**Background**

A young company that builds remote camera systems for television studios needs a robotic camera dolly with a pan-tilt head. It runs on curved studio track and carries a broadcast camera past presenters and audience, with nobody beside it. The first units go to users this season, and changes are expected after their first shows. It is a premium product: a steady picture matters more than cost. Volume is 20 a year.

**Goals**

- Carry a camera with lens of up to 15 kg, balanced by the crew.
- Travel at 3.5 m/s on straights and 1.5 m/s in the tightest curve.
- Pan without an end stop and tilt ±45°, both at 150°/s.
- Bring the lens 650 mm above the rails, with at least 80 mm of height adjustment by hand.
- Supply the camera and lens, and bring the picture back, without a cable that winds up.
- Take commands by cable or radio.
- Run quietly enough for open microphones.

**Constraints**

- Track: two round rails of 40 mm diameter, 310 mm between centres, curves from 1.8 m centreline radius, up to 100 m long. Markers may be fixed to it.
- Supply: 48 V from batteries on board.
- Length at most 1.2 m, also in curves. Mass at most 65 kg without the camera, as the crew lifts it onto the track.
- Emergency stop on the dolly and at the operator's desk, to IEC 60204-1. A single fault must not disable it.
- The dolly must stop by itself before the end of the track.
- Indoor use on flat studio floors.

---

**What the track asks for**

I budget 48 kg for the machine but work the loads with 55 kg, so 70 kg moves when the camera is on. Speed is the easy part. The curve is harder: with pivots 764 mm apart, a wheel fixed to the chassis would stand askew to the inner rail by asin(382/1,645), or 13°. Four rigid wheels would scrub, so the chassis stands on four swivelling bogies with two wheels each. They swivel ±25° and rock ±3°, which lets each wheel rise or fall 63 × sin 3° = 3.3 mm over a rail joint.

The curve also spreads the rails. Measured across the dolly at the pivots, they stand 317.3 mm apart instead of 310. The near bogies are therefore held sideways by collars, and the far ones float ±8 mm on their rocker pins. That leaves 0.7 mm at 1.8 m radius.

The wheels are 110 mm across. Their groove fits the 40 mm rail, with its bottom at 37 mm radius and 60° flanks too steep for the tread to climb. The tread is TPU, for quiet running and grip.

**Two decks and a tub between the rails**

Each bogie turns on a kingpin. In a single 18 mm deck its two bearings would sit only 12 mm apart. Two decks with a 32 mm gap put them 62 mm apart, so the same tilting moment loads them a fifth as much. Turned housings and milled spacers join the decks, which are 816 mm long.

Batteries and electronics could ride in a box on top, but a 185 mm box there would lift the head by 160 mm. The lens would stand 846 mm above the rails and could never come down to 650. I sink the box through both decks instead, as a bent tub whose floor clears the rail tops by 10 mm. That keeps the mass low, which matters in curves.

**Pushing 70 kg without slipping**

A compact 400 W servo gives 1.27 N m. Direct on a wheel that is 34 N, or 69 N from two, while 1.3 m/s² needs 91 N plus drag. A 3.5:1 worm stage gives 1.27 × 3.5 × 0.85 = 3.8 N m at each driven wheel, and 3,610 rpm makes 4 m/s. It also turns the motor upright, so the dolly stays 1,000 mm long. The worm doesn't lock, so the motor's brake holds the dolly.

Grip is the real limit. A push toward its own end of the dolly unloads a driven wheel, which I estimate slips from 47 N. Its amplifier holds it to 35 N that way and 67 N the other. Together they give 102 N, which at 1.3 m/s² leaves 11 N for drag; the drag is still to be measured.

**One hollow drive for both axes**

Endless pan and a clean camera cable both want a hole through the middle, so pan and tilt share one drive with a 56 mm bore. A balance error of 50 mm with 15 kg asks 7.4 N m of the tilt axis. A frameless 115 mm motor alone gives 1.45 N m, so a 50:1 strain wave gear follows it, which acts as 51:1 with the flexspline fixed. After 0.87 N m of drag at full speed, (1.45 − 0.87) × 51 × 0.85 = 25 N m remains continuously and 66 N m at peak. Rotor train and loaded head act as about 3.7 kg m², so 180°/s comes after 3.14 × 3.7 / 66 = 0.18 s.

The gear's crossed roller bearing carries the head. Gear and front bearing seats are turned in one chucking, so that they share an axis. Sharing also doubles the batch of flange, rotor shaft, bearing shield and seal rings to 40 a year.

Tilt stops are urethane buffers 7° past the ±50° range. If only the brake works, I estimate 2.8 kN on a buffer at 86 mm, or 240 N m. The gear bears 380 N m for a moment.

**Holding the camera**

A single arm would be lighter, but 150 N hanging 146 mm from it loads it with 22 N m at rest, and any give in it tilts the picture. I use a yoke of two 8 mm plates in 7075, 150 mm apart and joined by braces. The tilt drive clamps to one pair of legs and a bearing block to the other. Slots in the legs give the tilt axis −40 to +58 mm by hand. The camera's cradle slides in the same way on its own arms, and a slotted plate moves the camera fore and aft, so the crew can balance it. A clamp screw holds about 600 N and carries about 100 N.

**How twenty a year get made**

No casting pays for its tools at this volume, and the first users will ask for changes. Decks, housings, frames and gear cases are milled from 6061 or 7075, round pieces are turned, and tub and panels are laser cut. The shapes follow: inside corners take the cutter's radius, and a worm's two bearing seats are reached from one set-up. The tread is the exception. It is moulded onto the wheel core, then its groove is turned true on a mandrel through the core's bore. Kingpins are 7075. Rocker pins are hardened 420 steel and run in plain bushes, 40 mm apart: 22.6 N m gives 565 N on 12 × 10 mm, about 5 N/mm².

Motors, gear sets, bearings, brakes, encoders, amplifiers, safety relay and slip ring are bought.

**Power, picture and the stop**

Two 48 V, 5 Ah packs feed the drives through a contactor. A slip ring under the pan drive passes power, data and a coaxial picture channel. The looms climb clips behind the yoke legs, and the camera's goes in through the hollow tilt trunnion.

The stop has two channels through the panel button and the operator's button, compared by a safety relay. The drives ramp down first, and power drops after 3.5 s. From 4 m/s at 1.3 m/s² the ramp takes 6.15 m, so a steel flag marks the last 8 m at each end. Each end has its own sensor, which bars travel only toward that end. A third sensor must see a strip along the straights, otherwise speed is held to 1.8 m/s.

**Building and opening it**

The decks, saddle and pivot housings go together first. The fitted-out tub rises through them from below, then the bogies go on. The pan drive drops into the saddle, followed by yoke, cradle with tilt drive, looms and camera. One screw frees each lid over a battery. In a drive, one nut clamps the whole rotor stack and a set screw holds the output's encoder ring, so encoder and brake come off from behind.

**Check against the brief**

- Payload 15 kg: the tilt drive (25 N m against 7.4 N m) and the clamps carry it by calculation. The loaded head as a whole is to be tested.
- Travel: met, 4 m/s on straights. In the tightest curve 1.8 m/s gives 1.8 m/s², and I estimate tipping at 3.5 with the head at its highest. With legs 60 mm shorter it would be 3.7, from a centre of gravity 411 mm above the rails. The taller yoke lifts about 25 of the 70 kg by 60 mm, which makes that 432 mm, and 9.81 × 155 / 432 = 3.5 m/s².
- Pan and tilt speed: met, 180°/s. Pan is endless.
- Tilt ±45°: met in reach, but not yet guarded. With axis and cradle both fully down and a long camera slid back, its base lies 169 mm under the axis. At 45° it needs 169 / cos 45° + 83 = 322 mm from axis to yoke and has 327. Legs 60 mm shorter would leave 267, and the base would strike the yoke at about 35°. The controller holds the drive, which reaches 50°, to 45° unless the crew have raised the axis by 40 mm or more and set the wider range. For such a camera this limit is the only guard, as its base would meet the yoke before the buffers stop it. The 5 mm left at 45° are used up within 1°, so this stays open: a hard stop that acts before the yoke must be worked out, with the range it leaves. The added leg is left solid for stiffness; how steady the picture stays is to be tested with the loaded head.
- Lens height: met with the camera drawn, 646 to 744 mm above the rails, 98 mm of travel. That leaves only 4 mm under 650, which must be checked with other cameras, whose lenses may balance higher.
- Camera cables and both ways of control: provided; radio range to be tested. On radio, the picture needs a transmitter on the camera, which is still to be added.
- Track: met at true gauge, with 0.7 mm of float left in the tightest curve. Whether that covers a badly laid track is to be tested.
- Supply: met, 48 V. Running time is to be tested.
- Length: met, 1,000 mm straight and under 1,060 mm at full swivel, without the scanners. With them it must stay within 1,200.
- Mass: to be weighed. My 48 kg budget is tight; 55 kg would still pass.
- Emergency stop: the circuit is designed in, to be tested. The model ends at the control socket and the radio's safety receiver, so the desk's button must still be chosen and drawn. The dolly's button is a red palm button, 30 mm across, on a yellow plate; a flat black one would miss IEC 60204-1.
- Stop before the track's end: designed in, to be tested.
- Noise: to be tested, the worm stages first.
- Cost: not costed.

Besides the missing tilt stop, three weak spots remain, and I accept only the camera's offset. Only two of eight wheels drive, so stops are long and the track needs long flags. Someone on the track could be hit, so each end must get a safety laser scanner that starts the ramp and sees farther than the stop is long; both add to the tight mass. Neither can save someone who steps in closer, so the dolly may go fast only where barriers keep people off the track. This protection is missing until the scanners' range and place, their fields in curves and their link to the safety relay are worked out. The camera is drawn 21 mm off the pan axis, so the lens shifts a little sideways as it pans, unless the crew slide its platform to the middle. And the dolly relies on markers being laid correctly. With only the gyro's speed limit behind the curve strip, a 1.8 m curve at 4 m/s would ask 8.9 m/s² and tip the dolly before the gyro could help. So after each laying, a slow run charts curves and ends by gyro and encoders; the main board holds the speed to that chart too, and to 1.8 m/s without one.

**Not yet fit to run past an audience**

The model that follows has no scanners yet, and they hold up the release. So does the track chart, until it has been tested on a laid track. The tilt's hard stop and the desk's stop button must come first too.

design.py (build123d, millimetres) builds the pieces and their assembly, and ends with product, the parts list, where each made piece names the folder of its shop programs. Part 1 of 4:

FILE: design.py
"""Rail camera dolly on four swivelling bogies, with a pan-tilt head whose two hollow drives share their pieces."""
import math
from collections import defaultdict

from build123d import *


# ---- Threads and lead-ins
PITCH = {2.5: 0.45, 3: 0.5, 4: 0.7, 5: 0.8, 6: 1, 8: 1.25}
CLEARANCE = {3: 3.4, 4: 4.5, 5: 5.5, 6: 6.6, 8: 9}
COUNTERBORE = {3: 6.5, 4: 8, 5: 10, 6: 11}
LEAD, FLUSH_HEAD = 0.5, 2.08  # the cone of an ISO 2009 screw, in diameters
PRESS, LIGHT_PRESS = 0.02, 0.01  # bearing seats are N7 and journals m5; on the small, thin bearings M7 and k5
HEAVY_PRESS = 0.04  # P7: a 90 mm ring stays tight in aluminium up to 55 C, and retaining compound holds it beyond
ROTOR_PLAY = "C4"  # 0.046 to 0.071 of radial play, of which the fits of the rotor's front bearing take up 0.04
EDGE = 2  # radius on the edges of decks, plates, frames and braces

# ---- Decks
TRACK = 310  # between rail centres
PIVOT_X, PIVOT_Y = 382, TRACK / 2
DECK_T, DECK_GAP, LOWER_DECK_Z = 18, 32, 120
GAP_Z = LOWER_DECK_Z + DECK_T
UPPER_DECK_Z = GAP_Z + DECK_GAP
DECK_TOP = UPPER_DECK_Z + DECK_T
LOBE_R = 26
DECK_QUARTER = [(329, 36, 110), (309, 80, 26), (345, 118, 70), (PIVOT_X + LOBE_R, 134.5, LOBE_R), (PIVOT_X + LOBE_R, 186.5, LOBE_R), (230, 150, 1200)]
DECK_HANDLE = [(64, 141, 20), (48, 180, 30)]
DECK_WAIST = [(60, 140, 1000)]
CORNER_WINDOW = [(283, 92, 12), (306, 92, 14), (326, 118, 50), (355, 130, 13), (355, 163, 15), (283, 149, 12)]
END_GRIP_HALF = [(279, 0, 120), (286, 43, 14), (310, 43, 14), (310, 29, 9), (306, 21, 9), (315, 11, 9), (309, 0, 9)]
SIDE_GRIP_HALF = [(38, 138, 14), (38, 170, 13), (19, 165, 12), (10, 172, 9), (0, 166, 9)]
TUB_PLAY = 0.4  # a side, for the bend's tolerance and the powder coat
SPACER_Y = (118 + TUB_PLAY, 143)
SPACER_OUTLINE = [(190, SPACER_Y[0]), (281, SPACER_Y[0]), (281, SPACER_Y[1], 2), (202, SPACER_Y[1], 2), (190, 126, 2)]
SPACER_BOLTS, SPACER_LIGHTENING = [(240, 131), (270, 131)], (255, 131)
SPACER_SCREW_X, SPACER_JIG_X = 213, 227

# ---- Tub, lids and saddle
TUB_L, TUB_W, TUB_H, TUB_T, TUB_Z = 520, 236, 185, 2, 28
TUB_NOTCH = (210, 27)  # under the saddle
TUB_TOP, TUB_FLOOR = TUB_Z + TUB_H, TUB_Z + TUB_T
WALL_T, WALL_RIM, WALL_SKIN = 20, 10, 2
WALL_SCREW_X = TUB_L / 2 - WALL_T / 2
WALL_SIDE_Z = (LOWER_DECK_Z + DECK_T / 2, UPPER_DECK_Z + DECK_T / 2)  # behind the decks
WALL_FLOOR_Y = (-85, 0, 85)
MID_Z = GAP_Z + DECK_GAP / 2
MOTOR_SOCKET_Y = (-92, -66)
LID_X, LID_T, LID_TONGUE = (104.5, 262), 5, (98, 112)
LID_HOLE_X, LID_HOLE_Y = (168, 207, 245), 68
PANEL_W, PANEL_H, PANEL_T, PANEL_Z, PANEL_EAR = 68, 76, 3, 75, 37
PANEL_SOCKET, PANEL_CHARGER, PANEL_BUTTON, PANEL_LAMP = (0, 28), (-23, -29), (15, -21), (19, 3)
PANEL_WINDOW = (64, 78)
ANTENNA_Z, VIDEO_X = 85, -50  # on the far wall
SOCKET_WASHER, CHARGER_WASHER, BUTTON_PLATE = (15.1, 20, 1), (12.1, 16, 1), (19.2, 38, 1)
SADDLE_L, SADDLE_W, SADDLE_H, SADDLE_EDGE, SADDLE_NOTCH = 208, 266, 41, 5, (112, 7)
SADDLE_BOLTS = (85, 125.5)

# ---- In the tub
TRAY_L, TRAY_W, TRAY_T = 470, 210, 6
TRAY_BOLTS = [(x, y) for x in (-222, 0, 222) for y in (-97, 97)]
BATTERY, BATTERY_X = (90, 160, 60), 178
STRAP_W, STRAP_T, STRAP_FOOT, STRAP_BOLT_Y = 40, 2, 22, 95
STRAP_IN, STRAP_H, BATTERY_PAD = BATTERY[1] / 2 + 0.3, BATTERY[2] + 2, (36, 150, 3)  # the foam is squeezed by a third
UNIT_EAR = 3
AMPLIFIER, CONTACTOR, CONVERTER, RADIO = (60, 78, 28), (90, 44, 45), (56, 66, 24), (56, 66, 24)
UNITS = [("Travel amplifier", AMPLIFIER, (-85, 50)), ("Travel amplifier", AMPLIFIER, (85, 50)), ("Contactor", CONTACTOR, (0, 63)),
         ("Converter", CONVERTER, (87, -52)), ("Radio", RADIO, (-87, -52))]
RELAY, RELAY_AT, RELAY_RIB = (75, 100, 22.5), (-20, 115), 3  # on two ribs of the right end wall
END_SENSORS, CURVE_SENSOR = [(-124, 50), (124, -50)], (42, 22)  # each looks down on its own lane, which stays between the bogies in curves
SENSORS = END_SENSORS + [CURVE_SENSOR]
MAIN_BOARD, MAIN_BOARD_AT, MAIN_BOARD_HOLES, BOARD_T, STANDOFF_H = (116, 84), (0, -40), (106, 74), 1.6, 8
MAIN_PLUGS = {"12 V": (48, -14), "relay": (42, 16), "left amplifier": (-42, 27), "right amplifier": (42, 27), "head": (-30, 34), "left sensor": (-16, 34), "contactor": (0, 34),
              "right sensor": (16, 34), "curve sensor": (30, 34), "radio": (-48, -14), "lens": (-48, 8), "charger": (-32, -34), "control": (-14, -34), "stop button": (8, -34), "lamp": (26, -34)}

# ---- Bogies: x along the rail, y across it from the rail's centre, z from the axles
AXLE_Z, AXLE_X, AXLE_D = 55, 63, 12
WHEEL_R, WHEEL_HALF, RAIL_D = 55, 31, 40  # the groove fits round rail of 40
GROOVE_R, GROOVE_FLANK = 37, 60  # the wheel rolls at this radius; its flanks are too steep for urethane to climb the rail
CORE_R, CORE_WAIST, CORE_RECESS_D, CORE_HOLE = 48, 32, 70, 13
PLATE_IN, PLATE_T, PLATE_R, PLATE_SKIN, BOSS_Y = 33, 12, 37, 4, 24
PLATE_OUT = PLATE_IN + PLATE_T
ROCKER_Z, LUG_R, TIE_Z, TIE_D, TIE_SLOT = 41, 15, 10, 13, 12
PIN_SOCKET, SPOT_DEPTH = 5, 1.5
HEAD_D, HEAD_HALF, FORK_D, KINGPIN_D, SLEEVE_BORE = 38, 16, 28, 15, 15.5
SWIVEL, ROCK, FLOAT = 25, 3, BOSS_Y - HEAD_HALF  # the float suits curves of 1.8 m radius and more
# Two plain bushes, 40 apart, take a bogie's roll and yaw: 22.6 N m presses them with 5.3 N/mm2, and the float slides up to a friction of 0.25
BUSH_D, BUSH_L, ROCKER_PIN_D = 14, 10, AXLE_D - 0.03  # ISO 3547, on a hardened pin ground to f7
ROCKER_SLEEVE_D, ROCKER_SLEEVE_HALF, ROCKER_SLEEVE_LIP = 18, 25, (20, 1.5)
ROCKER_POCKET_Y = ROCKER_SLEEVE_HALF + FLOAT + 0.5  # the sleeve's ends float in pockets of the plates
# 200 N at a wheel puts 1.05 kN on the swivel stop and 1.75 kN on the lower bearing, a 6902 that bears 2.25 kN
STOP_PIN_D, STOP_PIN_R, STOP_COLLAR_D, STOP_COLLAR_T = 6, 21.5, 50, 6.5
STOP_SLOT = 2 * STOP_PIN_R * math.sin(math.radians(SWIVEL)) + STOP_PIN_D
FORK_W = TIE_D * math.cos(math.radians(ROCK)) + 2 * (ROCKER_Z - TIE_Z) * math.sin(math.radians(ROCK))
COLLAR_D, SPIGOT_D, CAP_H, CAP_THREAD, CAP_PITCH, CAP_HOLE_R = 45, 32, 15, 30, 1.5, 17.5
WASHER_D, WASHER_L = 20, 10

# ---- Travel drive: the gear case stands on the inner plate
WORM_X, WORM_Y, WORM_RATIO = 25, 20, 3.5
CASE_X, CASE_Z, CASE_T = (-32, 48), (-32, 56), 41
CASE_BOLTS, CASE_DOWELS = [(0, 26), (0, -26), (-24, 14), (-24, -14)], [(-13, 24), (-13, -24)]
DOWEL_D, DOWEL_DEPTH, DOWEL_SLOT = 4, 7, 6  # one dowel locates the case in a reamed hole, the other clocks it in a slot
WORM_FOOT_Z, WORM_WHEEL_Y, SET_SCREW_Z = -27, (53, 71), 40
END_CAP_D, END_CAP_T = 16, 4  # shuts the bore through which an anvil backs the worm's lower bearing
KEY, WHEEL_KEY_L, GEAR_KEY_L = 4, 32, 12  # DIN 6885
MOTOR_W, MOTOR_H, MOTOR_PILOT, MOTOR_PCD, MOTOR_SHAFT, MOTOR_FLAT = 60, 130, 50, 70, 14, 6  # 60 mm servo flange
MOTOR_COVER, MOTOR_COVER_SCREW, MOTOR_POWER_Z, MOTOR_ENCODER_Z = 9, (16, 27), 78, 104
FLANGE_T, FLANGE_BOLT = 8, 14
WORM_SEAT, FLANGE_SPIGOT = 32.01, 2.5  # H7; the worm's upper bearing slides in it, and it centres the flange's spigot
WORM_SHIM, WORM_FLOAT = 0.5, 0.05  # leaves of 0.1 to 1 in all take up the scatter of bearings and lengths, and leave this end float
WORM_HEAD_Z = CASE_Z[1] - FLANGE_SPIGOT - WORM_FLOAT - WORM_SHIM - 7

# ---- Pan and tilt drive: z runs from the housing's output face inward, -y toward the keypad
HOUSING_L, GEAR_D, GEAR_PCD, SPLINE_D, SPLINE_PCD, GEAR_RATIO = 88, 138, 129, 116, 108, 50
ROLLER_Z, HAT_Z, WEB_Z, STATOR_Z, SHIELD_Z, BRAKE_Z = 11, 25, 28, 42, 58, 70
RACE_D, RACE_GROOVE = 112, 2.8  # V grooves for 4 mm crossed rollers
HAT_RIM_D, HAT_RELIEF = 122, 1.2  # the flexspline bears on its rim alone; its diaphragm moves 0.3 each way
BRAKE_L, BRAKE_HUB_L, ROTOR_FLAT = 12, 7, 34
NUT_Z, NUT_T, NUT_D, NUT_THREAD, NUT_PITCH = 80.5, 4, 78, 68, 1
RING_Z, RING_SCREW_Z, ENCODER_Z, SHORT_SPACER = 85, 90, 87, 5
GEAR_FIT, ROTOR_SEAT = GEAR_D - 0.05, 90 - HEAVY_PRESS  # H7/g6 and P7, turned in one chucking
STATOR_D, ROTOR_SHAFT_D, ROTOR_BORE, WAVE_PCD, WAVE_PILOT, BRAKE_PCD = 115, 70, 63.5, 76, 70, 103
TUBE_D, TUBE_BORE = 60, 56
TUBE_BODY_D, TUBE_FLAT, TUBE_FLAT_W = 62, TUBE_D / 2 - 0.5, 5
# Both lip seals of the gear run on hardened rings, plunge-ground to Ra 0.4
TUBE_NOSE_D, INNER_TRACK_Z = 59, (0.5, 20)
OUTER_TRACK_D, OUTER_TRACK_Z, SEAL_SPIGOT_D, SEAL_Z = 75, (ROLLER_Z + 11, WEB_Z), 95, WEB_Z - 5
OUTPUT_D, OUTPUT_T, OUTPUT_PILOT, OUTPUT_PCD = 124, 8, 70, 84
OUTPUT_BORE, LABYRINTH_D, LABYRINTH = OUTPUT_D + 0.6, 120, [(-4.8, -3.3), (-1.8, -0.3)]  # a gap and two grease grooves: nothing rubs
FACE_PLATE_T, FACE_PLATE_PILOT = 6, 2
BAY_Y, BAY_Z, WEB_HOLE = -105, 64, (0, -96)
BAY_HALF, BOARD_BAY_HALF = [(40, BAY_Y, 7), (40, -76, 7)], [(55.5, BAY_Y, 7), (55.5, -59, 7)]
PLUG_HOLE, KEYPAD_HOLE, INLET_THREAD = 14, 12, 15  # the leads' plugs pass them
ELBOW = (36, 15)  # reach and height of the inlet's plug
AXIS_BOARD_HALF = [(8, -96, 3), (8, BAY_Y + 1, 1), (54, BAY_Y + 1, 6), (54, -60, 6)]
AXIS_BOARD_HOLES, AXIS_BOARD_Z = [(x, y) for x in (-47, 47) for y in (-98, -66)], BAY_Z + SHORT_SPACER
AXIS_PLUGS = {"supply": (-34, -96), "motor": (-16, -90), "brake": (8, -88), "bus": (21, -99.5), "service": (32, -99.5), "encoder": (43, -82), "keys": (50, -82)}
KEYPAD_R, KEYPAD_W, KEYPAD_BACK_R, KEYPAD_TIP_R = 69, 32, 49.5, 9.5
TAIL_AT, TAIL_SLOT = (14.5, -3), (12, 5)  # the keypad's tail leaves between two keys, so that each has metal behind it

# ---- Pan
PAN_ANGLE, PAN_Z = 35, 281
PAN_HALF = [(77, -112, 16), (77, 90, 16)]
PAN_BOSS, PAN_BOSS_L = (54, -120), 78
PAN_FOOT_Z, PAN_FOOT_T, PAN_FOOT_BOLTS = PAN_Z - DECK_TOP - SADDLE_H, 8, (88, 75)
PAN_SIDE_SCREW = (-12, 39)
PAN_COVER_BOLTS = [(-66, -100), (66, -100), (-66, 78), (66, 78)]
PAN_PANEL, PAN_PANEL_Z, PAN_PANEL_SCREWS = (106, 76), 243, (97, 65)
PAN_SOCKET, PAN_KEYS_Z = (9, 14), -18
BASE_T, SLIP_PCD, SLIP_ARM, PAN_INLET = 14, 74, 8, (0, -88)

# ---- Yoke: x from lens to battery, y along the tilt axis, z from the floor
HUB_Z, HUB_H, HUB_BORE, HUB_FLOOR = PAN_Z + OUTPUT_T, 70, 108, 9
YOKE_X, YOKE_T, LEG_IN, LEG_OUT, LEG_TOP = 75, 8, 145, 189, 848
LEG_Y = (LEG_IN + LEG_OUT) / 2
LEG_SLOT, LEG_SLOT_W, LEG_HOLE_Z = (635, 827), 16, 837
YOKE_HALF = [(0, 296, 2000), (212, 303, 52), (LEG_OUT, 600, 500), (LEG_OUT, LEG_TOP, 22), (LEG_IN, LEG_TOP, 22), (LEG_IN, 357, 42), (0, 352, 2000)]
YOKE_WINDOWS = [[(156, 547, 12), (183, 547, 12), (179, 615, 10), (157, 615, 10)],
                [(153, 378, 16), (180, 344, 12), (200, 356, 14), (186, 469, 15), (153, 469, 15)],
                [(82, 308, 16), (164, 311, 10), (164, 332, 10), (136, 355, 10), (82, 345, 18)]]
YOKE_MIDDLE_WINDOW = (96, 36, 325)
HUB_BOLT, HUB_RIM_PCD = (67, 328), 115
HUB_QUARTER = [(54, 0, 100), (YOKE_X, 54, 6), (YOKE_X, 79, 3)]
HUB_WINDOW, HUB_WEB = (76, 47, 37.5), 1.5  # the web between a window and a corner pocket
HUB_POCKET_IN = HUB_WINDOW[0] / 2 + HUB_WEB
HUB_POCKET = [(48, HUB_POCKET_IN - 1, 6), (63, 42, 6), (66, 66, 6), (HUB_POCKET_IN, 64, 6), (HUB_POCKET_IN, 48, 6)]
UPPER_BRACE_Y, UPPER_BRACE_Z, UPPER_BRACE_T = (155, 186), 537, 10
LOWER_BRACE_AT, LOWER_BRACE_SPAN, LOWER_BRACE_ANGLE, LOWER_BRACE_T = (140.5, 366), 59, 38, 12
CLAMP = (38, 26, 6)
CLIPS, CLIP_Z, LOOM_Y = [(149, 420), (149, 505)], 4.2, 6  # behind the front legs under the upper braces, and in the pan bore

# ---- Tilt
TILT_Z, TILT_FACE_Y, TILT_RANGE = 722, 134, 50
TILT_HALF = [(0, -117, 300), (74, -106, 10), (74, -62, 20), (65, -47, 10), (74, -22, 74), (74, 23, 74), (53, 60, 50), (49, 102, 8), (0, 107, 200)]
LUG_Y, LUG_W, LUG_X, LUG_Z, FAIRING = 44, 26, 84, (6, 64), (22, 18)
GROOVE_Z, GROOVE_W = LEG_Y - TILT_FACE_Y, LEG_OUT - LEG_IN + 0.2
BACK_PLATE_BOLTS = [(-38, 92), (38, 92), (-62, -95), (62, -95)]
COVER_BOLTS = [(-44, 65), (44, 65), (-57, -50), (57, -50)]
COVER_SMALL_BOLTS = [(-40, 95), (40, 95), (-64, -96), (64, -96)]
COVER_RIM, COVER_H, RING_SEAT, RING_T, RING_D, RING_PCD = 9, 17, 15, 4, 100, 84
COLLAR_THREAD, COLLAR_PITCH = 70, 1
TILT_INLET, TILT_INLET_Y = (0, 22), -113.65  # on the crown of the lower face
IDLER, IDLER_SEAT_Z = (148, 100, 62), 10
CRADLE_X, CRADLE_T, ARM_IN, ARM_OUT, ARM_TOP = 48, 6, 93, 117, 795
ARM_Y = (ARM_IN + ARM_OUT) / 2
CRADLE_HALF = [(0, 552, 900), (ARM_OUT, 563, 26), (ARM_OUT, ARM_TOP, 12), (ARM_IN, ARM_TOP, 12), (ARM_IN, 587, 40)]
CRADLE_WINDOW = [(74, 566, 6), (111, 569, 18), (111, 621, 4), (99, 621, 4), (96, 598, 30), (76, 582, 6)]
CRADLE_RODS = [(67, 573), (ARM_Y, 630), (ARM_Y, 783)]
ARM_SLOT, CRADLE_SLOT = (650, 772), (108, 9, 573)
CHEEK_T, CHEEK_BASE, CHEEK_RIB = 31, 15, 16  # only the rib stands between the cradle's rods, so the arms slide the whole length of their slots
# The tilt stops stand 7 degrees past the range; motor and drag brake from full speed in 6.5. With the brake alone 7 J are left:
# a buffer gives 5 mm at 2.8 kN, which is 240 N m on a gear that bears 380 for a moment. The ear yields at 9 kN.
OVERTRAVEL, EAR_R, EAR_W, EAR_T = 7, 88, 28, 7.5
BUFFER_R, BUFFER_D, BUFFER_H, BUFFER_CORE, BUFFER_SUNK = 86, 36, 9.5, 14, 2
CAMERA_Y, LENS_Z = -21, 704
PLATFORM_W, PLATFORM_Z, PLATFORM_BOLT = 66, (563, 588), 22
CAMERA_PLATE_X, CAMERA_PLATE_W, CAMERA_PLATE_T, CAMERA_PLATE_BOLTS = (-80, 170), 76, 12, (44, 44)
CAMERA_SCREW_X, BALANCE = (-12, 102), 50  # 3/8-16 tripod screws
ADAPTOR_HOLE_X = range(-50, 141, 38)  # at any balance one lies over the platform's window and one behind the cradle

UP, DOWN, EAST, WEST, NORTH, SOUTH = (0, 0, 1), (0, 0, -1), (1, 0, 0), (-1, 0, 0), (0, 1, 0), (0, -1, 0)
STANDING = (Align.CENTER, Align.CENTER, Align.MIN)
HANGING = (Align.CENTER, Align.CENTER, Align.MAX)
CUT = Mode.SUBTRACT


# ---- Sketches and hole features
def rounded(corners, plane=Plane.XY):
    """The face inside corners (x, y) or (x, y, radius). Radii that would overlap shrink until they meet."""
    points, count = [Vector(c[0], c[1]) for c in corners], len(corners)
    sides = [points[(k + 1) % count] - points[k] for k in range(count)]
    turns = [math.radians(sides[k - 1].get_angle(sides[k])) for k in range(count)]
    backs = [(c[2] if len(c) > 2 else 0) * math.tan(turn / 2) for c, turn in zip(corners, turns)]
    for k in range(count):
        both = backs[k] + backs[(k + 1) % count]
        if both and both > sides[k].length - 0.05:
            for j in (k, (k + 1) % count):
                backs[j] *= sides[k].length / both
    ends = [(points[k] - sides[k - 1].normalized() * backs[k], points[k] + sides[k].normalized() * backs[k]) for k in range(count)]
    edges = []
    for k, (start, end) in enumerate(ends):
        if backs[k] > 1e-6:
            edges.append(Edge.make_tangent_arc(start, sides[k - 1], end))
        if (ends[(k + 1) % count][0] - end).length > 1e-6:
            edges.append(Edge.make_line(end, ends[(k + 1) % count][0]))
    face = Face(Wire(edges))
    return plane * (face if face.normal_at().Z > 0 else -face)


def flip(corners, x=-1, y=1):
    return [(x * c[0], y * c[1], *c[2:]) for c in corners]


def halves(half):
    """A whole outline from the half on +x."""
    return half + flip([c for c in half if c[0]])[::-1]


def across(half):
    """A whole outline from the half on +y."""
    return half + flip([c for c in half if c[1]], 1, -1)[::-1]


def quarters(quarter):
    return across(halves(quarter))


def corners_of(x, y):
    return [(sx * x, sy * y) for sx in (-1, 1) for sy in (-1, 1)]


def circle_of(diameter, count, start=0):
    angles = [math.radians(start + 360 * k / count) for k in range(count)]
    return [(diameter / 2 * math.cos(a), diameter / 2 * math.sin(a)) for a in angles]


def section(corners):
    """The half section of a turned piece through corners (diameter, z) or (diameter, z, chamfer)."""
    points, out = [Vector(c[0] / 2, c[1]) for c in corners], []
    for k, (point, corner) in enumerate(zip(points, corners)):
        others = (points[k - 1], points[(k + 1) % len(points)])
        out += [point + (other - point).normalized() * corner[2] for other in others] if len(corner) > 2 else [point]
    return rounded([(p.X, p.Y) for p in out], Plane.XZ)


def level(z):
    return Plane.XY.offset(z)


def facing(point, way):
    """The place at a point whose z points along way."""
    return Plane(origin=point, x_dir=NORTH if abs(way[0]) > 0.9 else EAST, z_dir=way).location


def on_top(points, z):
    return [facing((x, y, z), UP) for x, y in points]


def beneath(points, z):
    return [facing((x, y, z), DOWN) for x, y in points]


def hole(places, steps):
    """Cuts a hole of steps (diameter, depth) at each place."""
    tool = Solid.revolve(section([(0, 0), *((d, -depth) for d, depth in steps), (0, -steps[-1][1])]), 360, Axis.Z)
    with Locations(*places):
        add(tool, mode=CUT)


def drilled(places, d, depth):
    hole(places, [(d, 0), (d, depth)])


def seat(places, d, depth):
    """A fitted bore with its lead-in."""
    hole(places, [(d + 2 * LEAD, 0), (d, LEAD), (d, depth)])


def reamed(places, d, depth):
    """A blind dowel hole with its lead-in, drilled deeper than the reamer goes."""
    hole(places, [(d + 2 * LEAD, 0), (d, LEAD), (d, depth), (d - 0.2, depth), (d - 0.2, depth + 1.5)])


def tapped(places, m, depth):
    """A blind thread, drilled two pitches deeper."""
    core = round(m - PITCH[m] + 0.01, 1)
    hole(places, [(m, 0), (m, depth), (core, depth), (core, depth + 2 * PITCH[m])])


def countersunk(places, m, depth, head=2.24):
    """For ISO 10642 screws, or for others whose cone is head times their size."""
    hole(places, [(head * m, 0), (CLEARANCE[m], (head * m - CLEARANCE[m]) / 2), (CLEARANCE[m], depth)])


def counterbored(places, m, sunk, depth, d=None):
    hole(places, [(d or COUNTERBORE[m], 0), (d or COUNTERBORE[m], sunk), (CLEARANCE[m], sunk), (CLEARANCE[m], depth)])


def rims(part, *heights):
    """The edges that lie at those heights."""
    return [e for e in part.edges() if any(all(abs(v.Z - z) < 1e-4 for v in e.vertices()) for z in heights)]


# ---- Chassis
def deck(side):
    """A deck plate with forked ends, grips and the opening for the tub."""
    with BuildPart() as plate:
        with BuildSketch():
            add(rounded(quarters(DECK_QUARTER + side)))
            for sx, sy in corners_of(1, 1):
                add(rounded(flip(CORNER_WINDOW, sx, sy)), mode=CUT)
            for s in (-1, 1):
                add(rounded(flip(across(END_GRIP_HALF), s)), mode=CUT)
                if side is DECK_HANDLE:
                    add(rounded(flip(halves(SIDE_GRIP_HALF), 1, s)), mode=CUT)
        extrude(amount=DECK_T)
        fillet(rims(plate, DECK_T), EDGE)
        chamfer(rims(plate, 0), EDGE / 2)
        with BuildSketch():
            RectangleRounded(TUB_L + 6, TUB_W + 2, 5)
        extrude(amount=DECK_T, mode=CUT)
    return plate.part


def spacer_bolts():
    return [(sx * x, sy * y) for sx, sy in corners_of(1, 1) for x, y in SPACER_BOLTS]


def make_upper_deck():
    with BuildPart() as plate:
        add(deck(DECK_HANDLE))
        seat(beneath(corners_of(PIVOT_X, PIVOT_Y), 0), SPIGOT_D, DECK_T)
        tapped(beneath(spacer_bolts(), 0), 6, 13)
        drilled(beneath(corners_of(*SADDLE_BOLTS), 0), CLEARANCE[5], DECK_T)
    return plate.part


def make_lower_deck():
    with BuildPart() as plate:
        add(deck(DECK_WAIST))
        seat(on_top(corners_of(PIVOT_X, PIVOT_Y), DECK_T), SPIGOT_D, DECK_T)
        counterbored(beneath(spacer_bolts(), 0), 6, 6.5, DECK_T)
        drilled(on_top(corners_of(PIVOT_X, PIVOT_Y - STOP_PIN_R), DECK_T), STOP_PIN_D - PRESS, DECK_T)  # swivel stop pins
    return plate.part


def make_spacer():
    """Turned over, it serves the mirrored corners too. The chamfers lead the tub in."""
    inside, outside = SPACER_Y
    with BuildPart() as block:
        extrude(rounded(SPACER_OUTLINE), DECK_GAP / 2, both=True)
        chamfer([e for e in rims(block, -DECK_GAP / 2, DECK_GAP / 2) if e.center().Y < inside + 0.1], 1)
        drilled(on_top(SPACER_BOLTS, DECK_GAP / 2), CLEARANCE[6], DECK_GAP)
        drilled(on_top([SPACER_LIGHTENING], DECK_GAP / 2), 16, DECK_GAP)
        countersunk([facing((SPACER_SCREW_X, outside, 0), NORTH)], 4, outside - inside)
        drilled([facing((SPACER_JIG_X, outside, 0), NORTH)], 3, outside - inside)
    return block.part


def make_saddle():
    half, floor = SADDLE_NOTCH[0] / 2, SADDLE_NOTCH[1]
    with BuildPart() as saddle:
        with BuildSketch():
            RectangleRounded(SADDLE_L, SADDLE_W, 7)
        extrude(amount=SADDLE_H)
        fillet(rims(saddle, SADDLE_H), SADDLE_EDGE)
        extrude(rounded(halves([(x + 1, y + math.copysign(2.5, y), r + 1) for x, y, r in PAN_HALF])), SADDLE_H, mode=CUT)
        notch = [(half, floor, SADDLE_EDGE), (half, SADDLE_H, SADDLE_EDGE), (half + 2 * SADDLE_EDGE, SADDLE_H), (half + 2 * SADDLE_EDGE, SADDLE_H + 1)]
        extrude(rounded(halves(notch), Plane.XZ.offset(SADDLE_W / 2)), -30, mode=CUT)
        with BuildSketch():  # room for the lids' tongues, and lightening pockets
            with GridLocations(2 * LID_TONGUE[0] + 18, 0, 2, 1):
                RectangleRounded(22, 2 * LID_TONGUE[1] + 12, 6.5)
            with Locations((0, 112)):
                RectangleRounded(150, 30, 6.5)
        extrude(amount=TUB_TOP + LID_T + 0.2 - DECK_TOP, mode=CUT)
        with BuildSketch():
            with GridLocations(2 * LID_TONGUE[0], 0, 2, 1):
                RectangleRounded(30, 128, 6.5)
            with Locations(*corners_of(LID_TONGUE[0], 102)):
                RectangleRounded(30, 32, 6.5)
        extrude(amount=TUB_TOP + LID_T + 0.2 - DECK_TOP, mode=CUT)
        tapped(on_top(corners_of(*PAN_FOOT_BOLTS), SADDLE_H), 6, 14)
        tapped(beneath(corners_of(*SADDLE_BOLTS), 0), 5, 14)
    return saddle.part


def tub_side_holes(side):
    """(x, height above the floor, diameter) of the plain holes in the near (-1) or far (1) wall."""
    holes = [(s * x, MID_Z, d) for s in (-1, 1) for x, d in ((SPACER_SCREW_X, 5.4), (SPACER_JIG_X, 3))]
    if side > 0:
        return holes + [(x, ANTENNA_Z, 12.5) for x in (0, VIDEO_X)]
    return holes + [(x, PANEL_Z + z, 4.2) for x, z in corners_of(PANEL_EAR, PANEL_EAR)]


def tub_floor_holes():
    """(x, y, diameter)"""
    screws = TRAY_BOLTS + [(s * WALL_SCREW_X, y) for s in (-1, 1) for y in WALL_FLOOR_Y]
    return [(x, y, CLEARANCE[4]) for x, y in screws] + [(x, y, 14) for x, y in SENSORS]


def tub_wall_screws():
    return [facing((x, y, z - TUB_Z), (0, math.copysign(1, y), 0)) for x, y in corners_of(WALL_SCREW_X, TUB_W / 2) for z in WALL_SIDE_Z]


def make_tub():
    half, inside = TUB_W / 2, TUB_W / 2 - TUB_T
    with BuildPart() as tub:
        extrude(rounded(halves([(half, 0, 2 * TUB_T), (half, TUB_H), (inside, TUB_H), (inside, TUB_T, TUB_T)]), Plane.YZ), TUB_L / 2, both=True)
        with BuildSketch(Plane.XZ):
            with Locations((0, TUB_H)):
                RectangleRounded(TUB_NOTCH[0], 2 * TUB_NOTCH[1], 3)
        extrude(amount=half, both=True, mode=CUT)
        with BuildSketch(Plane.XZ.offset(inside)):
            with Locations((0, PANEL_Z - TUB_Z)):
                RectangleRounded(*PANEL_WINDOW, 4)
        extrude(amount=TUB_T, mode=CUT)
        for side in (-1, 1):
            for x, z, d in tub_side_holes(side):
                drilled([facing((x, side * half, z - TUB_Z), (0, side, 0))], d, TUB_T)
        for x, y, d in tub_floor_holes():
            drilled(beneath([(x, y)], 0), d, TUB_T)
        countersunk(tub_wall_screws(), 3, TUB_T)
    return tub.part


def end_wall(hand):
    """Lies on its outer face; x across the tub, y up from the tub's floor."""
    half, height = TUB_W / 2 - TUB_T - TUB_PLAY, TUB_TOP - TUB_FLOOR
    with BuildPart() as wall:
        extrude(rounded(halves([(half, 0, 3), (half, height)])), WALL_T)
        extrude(rounded(halves([(half - WALL_RIM, WALL_RIM + 2, 8), (half - WALL_RIM, height - WALL_RIM - 2, 8)]), level(WALL_SKIN)), WALL_T, mode=CUT)
        drilled(beneath([(hand * y, MID_Z - TUB_FLOOR) for y in MOTOR_SOCKET_Y], 0), 15.1, WALL_SKIN)
        tapped([facing((x, 0, WALL_T / 2), SOUTH) for x in WALL_FLOOR_Y], 4, 9)
        tapped([facing((s * half, z - TUB_FLOOR, WALL_T / 2), (s, 0, 0)) for s in (-1, 1) for z in WALL_SIDE_Z], 3, 7)
        tapped([facing((LID_HOLE_Y, height, TUB_L / 2 - LID_HOLE_X[-1]), NORTH)], 4, 9)
    return wall.part


def make_left_end_wall():
    return end_wall(1)


def relay_place():
    """On the right end wall."""
    return Pos(*RELAY_AT, WALL_SKIN + RELAY_RIB) * Rot(0, 0, 90)


def make_right_end_wall():
    with BuildPart() as wall:
        add(end_wall(-1))
        with BuildSketch(Plane(relay_place())):
            with GridLocations(0, RELAY[1] + 10, 1, 2):
                RectangleRounded(RELAY[0], 12, 3)
        extrude(amount=-RELAY_RIB)
        drilled([relay_place() * p for p in on_top(unit_bolts(RELAY), 0)], 4, WALL_SKIN + RELAY_RIB)
    return wall.part


def make_lid():
    """Its tongue slides under the saddle and one screw holds it; the other holes take accessories."""
    with BuildPart() as lid:
        extrude(rounded(across([(LID_X[1], TUB_W / 2, 3), (LID_X[0], TUB_W / 2), (LID_X[0], LID_TONGUE[1], 3.2), (LID_TONGUE[0], LID_TONGUE[1], 3)])), LID_T)
        fillet([e for e in rims(lid, LID_T) if e.center().X > LID_X[0] + 1], 1.5)
        for side in (-1, 1):  # lightening pockets
            extrude(rounded(flip([(114, 78, 6), (236, 78, 6), (236, 108, 6), (114, 108, 6)], 1, side)), LID_T - 1.5, mode=CUT)
        extrude(rounded(across([(236, 58, 6), (114, 58, 6)])), LID_T - 1.5, mode=CUT)
        screw = (LID_HOLE_X[-1], -LID_HOLE_Y)
        drilled(on_top([(x, y) for x in LID_HOLE_X for y in (-LID_HOLE_Y, LID_HOLE_Y) if (x, y) != screw], LID_T), 4, LID_T)
        countersunk(on_top([screw], LID_T), 4, LID_T)
    return lid.part


def make_connector_panel():
    ear = PANEL_EAR + 5.5
    with BuildPart() as panel:
        extrude(rounded(quarters([(PANEL_W / 2, PANEL_EAR - 8, 4), (ear, PANEL_EAR - 3, 4), (ear, ear, 5), (PANEL_EAR - 3, ear, 4), (PANEL_EAR - 7, PANEL_H / 2 + 2, 4)])), PANEL_T)
        countersunk(on_top(corners_of(PANEL_EAR, PANEL_EAR), PANEL_T), 3, PANEL_T)
        for at, d in ((PANEL_SOCKET, 15.1), (PANEL_CHARGER, 12.1), (PANEL_BUTTON, 19.2), (PANEL_LAMP, 3.2)):
            drilled(on_top([at], PANEL_T), d, PANEL_T)
    return panel.part


def unit_bolts(size, at=(0, 0)):
    return [(at[0] + s * (size[0] / 2 - 8), at[1] + s * (size[1] / 2 + 5)) for s in (-1, 1)]


def main_board_bolts():
    return [(MAIN_BOARD_AT[0] + x, MAIN_BOARD_AT[1] + y) for x, y in corners_of(MAIN_BOARD_HOLES[0] / 2, MAIN_BOARD_HOLES[1] / 2)]


def tray_threads():
    """(points, thread size)"""
    bolts = TRAY_BOLTS + corners_of(BATTERY_X, STRAP_BOLT_Y) + [p for _, size, at in UNITS for p in unit_bolts(size, at)]
    return [(bolts, 4), (main_board_bolts(), 3), (SENSORS, 12)]


def make_equipment_plate():
    with BuildPart() as tray:
        with BuildSketch():
            RectangleRounded(TRAY_L, TRAY_W, 6)
            with GridLocations(2 * BATTERY_X, 0, 2, 1):
                RectangleRounded(BATTERY[0] - 12, BATTERY[1] + 6, 10, mode=CUT)
            for name, (width, length, _), at in UNITS:
                if name != "Travel amplifier":
                    with Locations(at):
                        RectangleRounded(width - 8, length - 6, 8, mode=CUT)
            with Locations(MAIN_BOARD_AT):
                RectangleRounded(MAIN_BOARD[0] - 26, MAIN_BOARD[1] - 8, 10, mode=CUT)
        extrude(amount=TRAY_T)
        for points, m in tray_threads():
            drilled(on_top(points, TRAY_T), m, TRAY_T)
    return tray.part


def make_battery_strap():
    inside, top, t = STRAP_IN, STRAP_H, STRAP_T
    toe = inside + t + STRAP_FOOT
    with BuildPart() as strap:
        extrude(rounded(halves([(inside, top, t), (inside, 0, 2 * t), (toe, 0), (toe, t), (inside + t, t, t), (inside + t, top + t, 2 * t)]), Plane.YZ), STRAP_W / 2, both=True)
        drilled(on_top([(0, -STRAP_BOLT_Y), (0, STRAP_BOLT_Y)], t), CLEARANCE[4], t)
    return strap.part


def make_main_board():
    with BuildPart() as board:
        with BuildSketch():
            RectangleRounded(*MAIN_BOARD, 3)
            with GridLocations(*MAIN_BOARD_HOLES, 2, 2):
                Circle(1.6, mode=CUT)
        extrude(amount=BOARD_T)
    return board.part


# ---- Pivots and bogies
def make_pivot_housing():
    """The collar between the decks; z = 0 on the lower deck. The lower bearing is pressed in and locates; the upper one floats, 0.2 off its shoulder."""
    (_, lower, foot), (_, upper, head) = BEARINGS["6902"], BEARINGS["6802"]
    fit, neck, top = SPIGOT_D - 0.04, DECK_GAP + DECK_T, DECK_GAP + DECK_T + 11
    with BuildPart() as housing:
        revolve(section([(lower - PRESS, -DECK_T, LEAD), (fit, -DECK_T, LEAD), (fit, 0), (COLLAR_D, 0, LEAD), (COLLAR_D, DECK_GAP, LEAD), (fit, DECK_GAP),
                         (fit, neck - 0.5, LEAD), (27.6, neck - 0.5), (27.6, neck + 2.5), (CAP_THREAD, neck + 2.5), (CAP_THREAD, top, 1), (upper + 0.01, top, LEAD),
                         (upper + 0.01, neck - head - 0.2), (21, neck - head - 0.2), (21, foot - DECK_T), (lower - PRESS, foot - DECK_T)]), Axis.Z)
    return housing.part


def make_pivot_cap():
    with BuildPart() as cap:
        revolve(section([(CAP_THREAD, 0, LEAD), (COLLAR_D, 0, LEAD), (COLLAR_D, CAP_H), (0, CAP_H), (0, 12), (30.6, 12), (30.6, 9), (CAP_THREAD, 9)]), Axis.Z)
        fillet(rims(cap, CAP_H), 1.5)
        drilled(on_top(circle_of(2 * CAP_HOLE_R + 2, 2), CAP_H), 3, 3)
    return cap.part


def make_kingpin():
    """z = 0 on the rocker pin. The swivel stop pin meets the flanks of a slot in its collar, the fork meets the tie."""
    shoulder, root, tail = LOWER_DECK_Z - AXLE_Z - ROCKER_Z, -14, TIE_Z - ROCKER_Z - 5
    collar, top, journal = shoulder - 1 - STOP_COLLAR_T, DECK_TOP - AXLE_Z - ROCKER_Z - 0.3, KINGPIN_D - 0.01
    with BuildPart() as pin:
        revolve(section([(0, tail), (FORK_D, tail, LEAD), (FORK_D, root), (HEAD_D, root, LEAD), (HEAD_D, collar), (STOP_COLLAR_D, collar, 0.3), (STOP_COLLAR_D, shoulder - 1, 0.3),
                         (17.6, shoulder - 1), (17.6, shoulder), (journal, shoulder), (journal, top, LEAD), (0, top)]), Axis.Z)
        with GridLocations(0, 2 * HEAD_HALF + 10, 1, 2):
            Box(STOP_SLOT, 10, 2 * shoulder, mode=CUT)
        with Locations((0, 0, root)):
            Box(FORK_W, FORK_D, root - tail, align=HANGING, mode=CUT)
        lip, sunk = ROCKER_SLEEVE_LIP
        hole([facing((0, HEAD_HALF, 0), NORTH)], [(lip + 1, 0), (lip + 1, sunk), (ROCKER_SLEEVE_D + 2 * LEAD, sunk), (ROCKER_SLEEVE_D, sunk + LEAD), (ROCKER_SLEEVE_D, 2 * HEAD_HALF)])
        tapped(on_top([(0, 0)], top), 6, 13)
    return pin.part


def make_rocker_sleeve():
    """Pressed into the kingpin up to its lip; its reamed bore holds both bushes in line."""
    (lip, sunk), half, fit, free = ROCKER_SLEEVE_LIP, ROCKER_SLEEVE_HALF, ROCKER_SLEEVE_D + 0.04, ROCKER_SLEEVE_D - 0.1
    with BuildPart() as sleeve:
        revolve(section([(BUSH_D, -half, 0.3), (free, -half, LEAD), (free, -HEAD_HALF), (fit, 1 - HEAD_HALF), (fit, HEAD_HALF - sunk), (lip, HEAD_HALF - sunk), (lip, HEAD_HALF),
                         (free, HEAD_HALF), (free, half, LEAD), (BUSH_D, half, 0.3)]), Axis.Z)
    return sleeve.part


def make_bearing_sleeve():
    """Carries the clamping force from one inner ring of the kingpin to the other, past the balls."""
    length = DECK_TOP - LOWER_DECK_Z - BEARINGS["6902"][2] - BEARINGS["6802"][2]
    with BuildPart() as sleeve:
        revolve(section([(SLEEVE_BORE, 0), (17.8, 0), (17.8, 2), (20, 2, LEAD), (20, length - 2, LEAD), (17.8, length - 2), (17.8, length), (SLEEVE_BORE, length)]), Axis.Z)
    return sleeve.part


def make_end_washer():
    """Clamps the bearings' inner rings on a kingpin or a drive shaft."""
    with BuildPart() as washer:
        revolve(section([(0, 0), (17, 0), (17, 1), (WASHER_D, 1, 0.3), (WASHER_D, WASHER_L, LEAD), (0, WASHER_L)]), Axis.Z)
        countersunk(on_top([(0, 0)], WASHER_L), 6, WASHER_L)
    return washer.part


def rod(d, half, m, depth, collar=()):
    """A rod with a thread in each end."""
    with BuildPart() as bar:
        revolve(section([(0, -half), (d, -half, LEAD), *collar, (d, half, LEAD), (0, half)]), Axis.Z)
        tapped([facing((0, 0, half), UP), facing((0, 0, -half), DOWN)], m, depth)
    return bar.part


def make_axle():
    inner = BOSS_Y - 8
    return rod(AXLE_D - 0.02, BOSS_Y + PIN_SOCKET - 0.2, 8, 14, [(AXLE_D - 0.02, -inner), (15, -inner), (15, inner), (AXLE_D - 0.02, inner)])


def rocker_pin(d):
    return rod(d, ROCKER_POCKET_Y + PIN_SOCKET, 8, 14)


def make_rocker_pin():
    return rocker_pin(ROCKER_PIN_D)


def make_tie():
    return rod(TIE_D, PLATE_IN, 8, 14)


def make_rocker_collar():
    bore, outside = ROCKER_SLEEVE_D + 0.2, 2 * (LUG_R - 2)
    with BuildPart() as collar:
        revolve(section([(bore, 0, 0.3), (outside, 0, 0.3), (outside, FLOAT - 0.1, 0.3), (bore, FLOAT - 0.1, 0.3)]), Axis.Z)
    return collar.part


def case_points(points, hand):
    return [(hand * (AXLE_X + x), y) for x, y in points]


def bogie_plate(driven=0, gear=False):
    """Lies on its outer face. driven: the end (-1 or 1) that holds a shaft bearing; gear: it carries the gear case."""
    top, tip = PLATE_OUT - BOSS_Y, AXLE_X + PLATE_R
    outline = halves([(tip, -PLATE_R, PLATE_R), (tip, 33, PLATE_R), (LUG_R + 2, ROCKER_Z + 2, 6), (LUG_R - 3, ROCKER_Z + LUG_R + 0.5, LUG_R)])
    axles = [(s * AXLE_X, 0) for s in (-1, 1) if s != driven]
    with BuildPart() as plate:
        extrude(rounded(outline), PLATE_T)
        fillet(rims(plate, 0), EDGE)
        for side in [-driven] if gear else [-1, 1]:  # lightening pockets
            extrude(rounded(flip(across([(tip - 5.5, PLATE_R - 5.5, PLATE_R - 5.5), (11, PLATE_R - 5.5, 8)]), side), level(PLATE_SKIN)), PLATE_T, mode=CUT)
        with BuildSketch(level(PLATE_SKIN)):
            with Locations(*axles):
                Circle(8.5)
            with Locations((0, ROCKER_Z)):
                Circle(LUG_R - 2)
            if driven:
                with Locations((driven * AXLE_X, 0)):
                    Circle(19)
        extrude(amount=top - PLATE_SKIN)
        rocker = [(0, ROCKER_Z)]
        seat(on_top(rocker, top), ROCKER_SLEEVE_D + 1, ROCKER_POCKET_Y - BOSS_Y)
        seat(on_top(axles, top) + on_top(rocker, PLATE_OUT - ROCKER_POCKET_Y), AXLE_D, PIN_SOCKET)
        counterbored(beneath(axles + rocker, 0), 8, SPOT_DEPTH, top, d=16)
        with BuildSketch():
            with Locations((0, TIE_Z + TIE_SLOT / 2)):
                SlotCenterToCenter(TIE_SLOT, CLEARANCE[8], rotation=90)
        extrude(amount=PLATE_T, mode=CUT)
        if driven:
            seat(on_top([(driven * AXLE_X, 0)], top), 28 - PRESS, 8)
            seat(beneath([(driven * AXLE_X, 0)], 0), 22, top)
        if gear:
            drilled(beneath(case_points(CASE_BOLTS, driven) + case_points(CASE_DOWELS, driven), 0), 4, PLATE_T)
    return plate.part


def make_bogie_plate():
    return bogie_plate()


def make_left_outer_plate():
    return bogie_plate(1)


def make_right_outer_plate():
    return bogie_plate(-1)


def make_left_inner_plate():
    return bogie_plate(-1, gear=True)


def make_right_inner_plate():
    return bogie_plate(1, gear=True)


def core_rim():
    """The face between core and tread, as (radius, z, corner radius)."""
    return [(CORE_R, -WHEEL_HALF), (CORE_R, -26), (CORE_WAIST, -11, 5), (CORE_WAIST, 11, 5), (CORE_R, 26), (CORE_R, WHEEL_HALF)]


def core_section():
    floor, recess = BOSS_Y - 1, CORE_RECESS_D / 2
    return rounded([(0, -floor), (recess, -floor), (recess, -WHEEL_HALF), *core_rim(), (recess, WHEEL_HALF), (recess, floor), (0, floor)], Plane.XZ)


def wheel_core():
    floor = BOSS_Y - 1
    with BuildPart() as core:
        revolve(core_section(), Axis.Z)
        drilled(on_top(circle_of(45, 8, 22.5), floor), CORE_HOLE, 2 * floor)
    return core.part


def make_idler_core():
    floor = BOSS_Y - 1
    with BuildPart() as core:
        add(wheel_core())
        seat([facing((0, 0, floor), UP), facing((0, 0, -floor), DOWN)], 28 - PRESS, 7)
        drilled(on_top([(0, 0)], floor), 24, 2 * floor)
    return core.part


def make_drive_core():
    with BuildPart() as core:
        add(wheel_core())
        Cylinder(8.5, 2 * BOSS_Y)
        seat(on_top([(0, 0)], BOSS_Y), AXLE_D, 2 * BOSS_Y)
        Box(AXLE_D / 2 + 1.8, KEY, 2 * BOSS_Y, align=(Align.MIN, Align.CENTER, Align.CENTER), mode=CUT)  # DIN 6885 keyway
    return core.part


def tread_ring(groove_r):
    root, flank = RAIL_D / 2 + 1, math.radians(GROOVE_FLANK)
    apex = groove_r + root - root / math.cos(flank)
    mouth = (WHEEL_R - apex) / math.tan(flank)
    groove = [(WHEEL_R, WHEEL_HALF, 5), (WHEEL_R, mouth, 3), (apex, 0, root), (WHEEL_R, -mouth, 3), (WHEEL_R, -WHEEL_HALF, 5)]
    with BuildPart() as tread:
        revolve(rounded(core_rim() + groove, Plane.XZ), Axis.Z)
    return tread.part


def make_tread():
    return tread_ring(GROOVE_R)


def keyways():
    """(middle, length) along the drive shaft."""
    return [(0, WHEEL_KEY_L), (sum(WORM_WHEEL_Y) / 2, GEAR_KEY_L)]


def make_drive_shaft():
    bearing, d = BOSS_Y + 8, AXLE_D - 0.01
    start, end = 0.3 - bearing, WORM_WHEEL_Y[1] - 0.3
    with BuildPart() as shaft:
        revolve(section([(0, start), (d, start, LEAD), (d, bearing), (16, bearing, LEAD), (16, WORM_WHEEL_Y[0], LEAD), (d, WORM_WHEEL_Y[0]), (d, end, LEAD), (0, end)]), Axis.Z)
        with BuildSketch(Plane.YZ.offset(AXLE_D / 2 - 2.5)):
            for middle, length in keyways():
                with Locations((0, middle)):
                    SlotOverall(length, KEY, rotation=90)
        extrude(amount=KEY, mode=CUT)
        tapped([facing((0, 0, start), DOWN)], 6, 12)
        tapped([facing((0, 0, end), UP)], 5, 10)
    return shaft.part

def gear_case(hand):
    """Lies on the face that meets the plate; the shaft is its z axis, y points up."""
    top, worm, upper, lower = CASE_Z[1], hand * WORM_X, WORM_SEAT, 22 - LIGHT_PRESS
    floor = top - WORM_HEAD_Z + 0.3  # the upper bearing stands clear of it
    with BuildPart() as case:
        extrude(rounded(flip([(CASE_X[0], CASE_Z[0], 10), (CASE_X[1], CASE_Z[0], 6), (CASE_X[1], top, 2), (CASE_X[0], top, 6)], hand)), CASE_T)
        hole(beneath([(0, 0)], 0), [(38, 0), (38, 34)])
        extrude(rounded(flip([(-27, 32, 6.5), (5, 32, 6.5), (5, 51, 6.5), (-27, 51, 6.5)], hand)), 28, mode=CUT)  # lightening pocket
        hole([facing((worm, top, WORM_Y), NORTH)], [(upper + 1, 0), (upper, LEAD), (upper, floor), (24, floor), (24, top - WORM_FOOT_Z - 7), (lower, top - WORM_FOOT_Z - 7),
                                                    (lower, top - WORM_FOOT_Z), (END_CAP_D, top - WORM_FOOT_Z)])
        seat([facing((worm, CASE_Z[0], WORM_Y), SOUTH)], END_CAP_D, WORM_FOOT_Z - CASE_Z[0])
        drilled([facing((hand * CASE_X[1], SET_SCREW_Z, WORM_Y), (hand, 0, 0))], 6, CASE_X[1] - WORM_X)  # plugged; for grease and the worm's set screw
        counterbored(on_top(flip(CASE_BOLTS, hand), CASE_T), 4, 5, CASE_T)
        locating, clocking = flip(CASE_DOWELS, hand)
        reamed(beneath([locating], 0), DOWEL_D, DOWEL_DEPTH)
        with BuildSketch():
            with Locations(clocking):
                SlotOverall(DOWEL_SLOT, DOWEL_D + 0.02, rotation=90)
        extrude(amount=DOWEL_DEPTH, mode=CUT)
        tapped([facing((worm + x, top, WORM_Y + z), NORTH) for x, z in corners_of(FLANGE_BOLT, FLANGE_BOLT)], 4, 9)
    return case.part


def make_left_gear_case():
    return gear_case(1)


def make_right_gear_case():
    return gear_case(-1)


def make_motor_flange():
    """Its spigot centres the motor on the worm, and takes the worm's upward thrust through the shims."""
    with BuildPart() as flange:
        with BuildSketch():
            RectangleRounded(MOTOR_W, MOTOR_W, 3)
        extrude(amount=FLANGE_T)
        revolve(section([(0, 0), (0, -FLANGE_SPIGOT), (WORM_SEAT - 0.03, -FLANGE_SPIGOT), (WORM_SEAT - 0.03, 0)]), Axis.Z)
        seat(on_top([(0, 0)], FLANGE_T), MOTOR_PILOT, 3)
        drilled(on_top([(0, 0)], FLANGE_T), 27, FLANGE_T + FLANGE_SPIGOT)
        drilled(on_top(corners_of(FLANGE_BOLT, FLANGE_BOLT), FLANGE_T), 13, 3)  # room for the countersink
        drilled(on_top(circle_of(MOTOR_PCD, 4, 45), FLANGE_T), 5, FLANGE_T)
        countersunk(on_top(corners_of(FLANGE_BOLT, FLANGE_BOLT), FLANGE_T - 3), 4, FLANGE_T)
    return flange.part


# ---- Pieces that the pan and tilt drives share
def output_bolts():
    return circle_of(OUTPUT_PCD, 6, 30)


def output_dowel():
    return circle_of(OUTPUT_PCD, 1, 60)


def drive_seats():
    """Cuts the seats of gear, seal, bearing, stator and shield, and the bays for the board and its wires. The seal's spigot stands inside the flexspline."""
    relief = WEB_Z + HAT_RELIEF
    hole(beneath([(0, 0)], 0), [(GEAR_D + 1, 0), (GEAR_D, LEAD), (GEAR_D, WEB_Z), (HAT_RIM_D, WEB_Z), (HAT_RIM_D, relief), (SEAL_SPIGOT_D, relief), (SEAL_SPIGOT_D, SEAL_Z),
                                (ROTOR_SEAT + 1, SEAL_Z), (ROTOR_SEAT, SEAL_Z + LEAD), (ROTOR_SEAT, WEB_Z + 10), (84, WEB_Z + 10), (84, STATOR_Z)])
    hole(on_top([(0, 0)], HOUSING_L), [(GEAR_D + 1, 0), (GEAR_D, LEAD), (GEAR_D, HOUSING_L - SHIELD_Z), (STATOR_D + 1, HOUSING_L - SHIELD_Z), (STATOR_D, HOUSING_L - SHIELD_Z + LEAD),
                                       (STATOR_D, HOUSING_L - STATOR_Z), (104, HOUSING_L - STATOR_Z), (104, HOUSING_L - STATOR_Z + 2)])
    extrude(rounded(halves(BAY_HALF)), 40, mode=CUT)
    extrude(rounded(halves(BAY_HALF), level(44)), HOUSING_L, mode=CUT)
    extrude(rounded(halves([BAY_HALF[0], (40, -45)]), level(SHIELD_Z)), HOUSING_L, mode=CUT)
    extrude(rounded(halves(BOARD_BAY_HALF), level(BAY_Z)), HOUSING_L, mode=CUT)
    extrude(rounded(halves([(10, -90), (10, -50)]), level(48)), HOUSING_L, mode=CUT)
    drilled(on_top([WEB_HOLE], 44), PLUG_HOLE, 4)
    tapped(beneath(circle_of(GEAR_PCD, 8, 22.5), WEB_Z), 4, 10)
    tapped(on_top(circle_of(GEAR_PCD, 4, 45), SHIELD_Z), 4, 10)
    tapped(on_top(AXIS_BOARD_HOLES, BAY_Z), 3, 9)


def flange_bore():
    """Adds the pilot that centres a face plate on its housing, and the bore round the output flange's labyrinth."""
    Cylinder(GEAR_D / 2 - 0.05, FACE_PLATE_PILOT, align=HANGING)
    seat(beneath([(0, 0)], -FACE_PLATE_PILOT), OUTPUT_BORE, FACE_PLATE_PILOT + FACE_PLATE_T)


def make_output_flange():
    grooves = [corner for start, end in LABYRINTH for corner in ((OUTPUT_D, start), (LABYRINTH_D, start), (LABYRINTH_D, end), (OUTPUT_D, end))]
    with BuildPart() as flange:
        revolve(section([(TUBE_BORE, -OUTPUT_T - 3, LEAD), (OUTPUT_PILOT - 0.04, -OUTPUT_T - 3, LEAD), (OUTPUT_PILOT - 0.04, -OUTPUT_T), (OUTPUT_D, -OUTPUT_T, 1),
                         *grooves, (OUTPUT_D, 2, LEAD), (SPLINE_D, 2, LEAD), (SPLINE_D, 0),
                         (TUBE_NOSE_D, 0, LEAD), (TUBE_NOSE_D, -OUTPUT_T), (TUBE_BORE, -OUTPUT_T)]), Axis.Z)
        counterbored(beneath(circle_of(SPLINE_PCD, 8), -OUTPUT_T), 4, 4.2, OUTPUT_T)
        drilled(beneath(output_bolts() + output_dowel(), -OUTPUT_T), 5, OUTPUT_T)
    return flange.part


def make_rotor_shaft():
    """One bore centres the wave generator and holds the inner seal. The nut clamps the outer seal's track, both inner rings, the rotor, the brake's hub and the encoder ring."""
    d, neck, end = ROTOR_SHAFT_D, NUT_Z - 1.5, NUT_Z + NUT_T
    with BuildPart() as shaft:
        revolve(section([(WAVE_PILOT, ROLLER_Z, 0.3), (84, ROLLER_Z, LEAD), (84, OUTER_TRACK_Z[0], LEAD), (d + PRESS, OUTER_TRACK_Z[0]), (d + PRESS, WEB_Z + 10),
                         (d - 0.02, WEB_Z + 10), (d - 0.02, neck, LEAD), (NUT_THREAD - 1.5, neck), (NUT_THREAD - 1.5, neck + 2), (NUT_THREAD, neck + 2), (NUT_THREAD, end, LEAD),
                         (ROTOR_BORE, end, 0.3), (ROTOR_BORE, ROLLER_Z + 6), (WAVE_PILOT, ROLLER_Z + 6)]), Axis.Z)
        tapped(beneath(circle_of(WAVE_PCD, 6), ROLLER_Z), 3, 8)
        with Locations((ROTOR_FLAT + 5, 0, BRAKE_Z + 1)):  # drives the brake and the encoder ring
            Box(10, 30, neck - BRAKE_Z - 1, align=STANDING, mode=CUT)
    return shaft.part


def seal_track(bore, outside, ends, stock=0):
    """A ring for a seal's lip, with stock for grinding all round. Glue under it keeps the grease from creeping through."""
    bore, outside, start, end = bore - 2 * stock, outside + 2 * stock, ends[0] - stock, ends[1] + stock
    with BuildPart() as ring:
        revolve(section([(bore, start, 0.3 + 2 * stock), (outside, start, 0.3 + 2 * stock), (outside, end, LEAD + 2 * stock), (bore, end, 0.3 + 2 * stock)]), Axis.Z)
    return ring.part


INNER_TRACK, OUTER_TRACK = (TUBE_NOSE_D, TUBE_BODY_D, INNER_TRACK_Z), (ROTOR_SHAFT_D + 0.05, OUTER_TRACK_D, OUTER_TRACK_Z)


def make_inner_seal_track():
    return seal_track(*INNER_TRACK)


def make_outer_seal_track():
    return seal_track(*OUTER_TRACK)


def make_rotor_nut():
    """Tightened with a pin spanner."""
    with BuildPart() as nut:
        revolve(section([(NUT_THREAD, 0), (NUT_D, 0, 0.3), (NUT_D, NUT_T, 0.3), (NUT_THREAD, NUT_T, LEAD)]), Axis.Z)
        drilled(on_top(circle_of((NUT_THREAD + NUT_D) / 2, 2, 90), NUT_T), 2.5, NUT_T)
    return nut.part


def make_bearing_shield():
    """The shoulder stands 0.3 off the bearing, so that the rotor's nut puts no load on the balls."""
    with BuildPart() as shield:
        revolve(section([(84, SHIELD_Z, 0.3), (GEAR_FIT, SHIELD_Z, LEAD), (GEAR_FIT, SHIELD_Z + 5, LEAD), (112, SHIELD_Z + 5), (112, BRAKE_Z, LEAD),
                         (ROTOR_SEAT, BRAKE_Z, LEAD), (ROTOR_SEAT, BRAKE_Z - 10.3), (84, BRAKE_Z - 10.3)]), Axis.Z)
        drilled(on_top(circle_of(GEAR_PCD, 4, 45), SHIELD_Z + 5), CLEARANCE[4], 5)
        drilled(on_top(circle_of(BRAKE_PCD, 3, 90), BRAKE_Z), 3, BRAKE_Z - SHIELD_Z)
    return shield.part


def tube(end):
    """The seal's track and the output's encoder ring stop on its shoulders; that ring's set screw bears on the flat."""
    nose, body = TUBE_NOSE_D - 0.04, TUBE_BODY_D - 0.04
    with BuildPart() as pipe:
        revolve(section([(TUBE_BORE, -OUTPUT_T, 0.3), (nose, -OUTPUT_T, LEAD), (nose, INNER_TRACK_Z[1]), (body, INNER_TRACK_Z[1]), (body, RING_Z, 0.3), (TUBE_D - 0.04, RING_Z),
                         (TUBE_D - 0.04, end, LEAD), (TUBE_BORE, end, 0.3)]), Axis.Z)
        with Locations((TUBE_FLAT + 1, 0, RING_SCREW_Z)):
            Box(2, 20, TUBE_FLAT_W, mode=CUT)
    return pipe.part


def make_tilt_tube():
    return tube(HOUSING_L + RING_SEAT + RING_T)


def make_pan_tube():
    """The notches take the slip ring's driving arm."""
    end = HOUSING_L + BASE_T - 2
    with BuildPart() as pipe:
        add(tube(end))
        with Locations((0, 0, end)):
            Box(TUBE_D + 2, SLIP_ARM + 0.05, 5, align=HANGING, mode=CUT)
    return pipe.part


def make_axis_board():
    with BuildPart() as board:
        extrude(rounded(halves(AXIS_BOARD_HALF)), BOARD_T)
        drilled(on_top(AXIS_BOARD_HOLES, BOARD_T), 3.2, BOARD_T)
    return board.part


# ---- Pan
def pan_panel_place(x, z):
    """A point of the pan panel, on the housing's front."""
    return facing((-x, PAN_BOSS[1], PAN_Z - PAN_PANEL_Z - z), SOUTH)
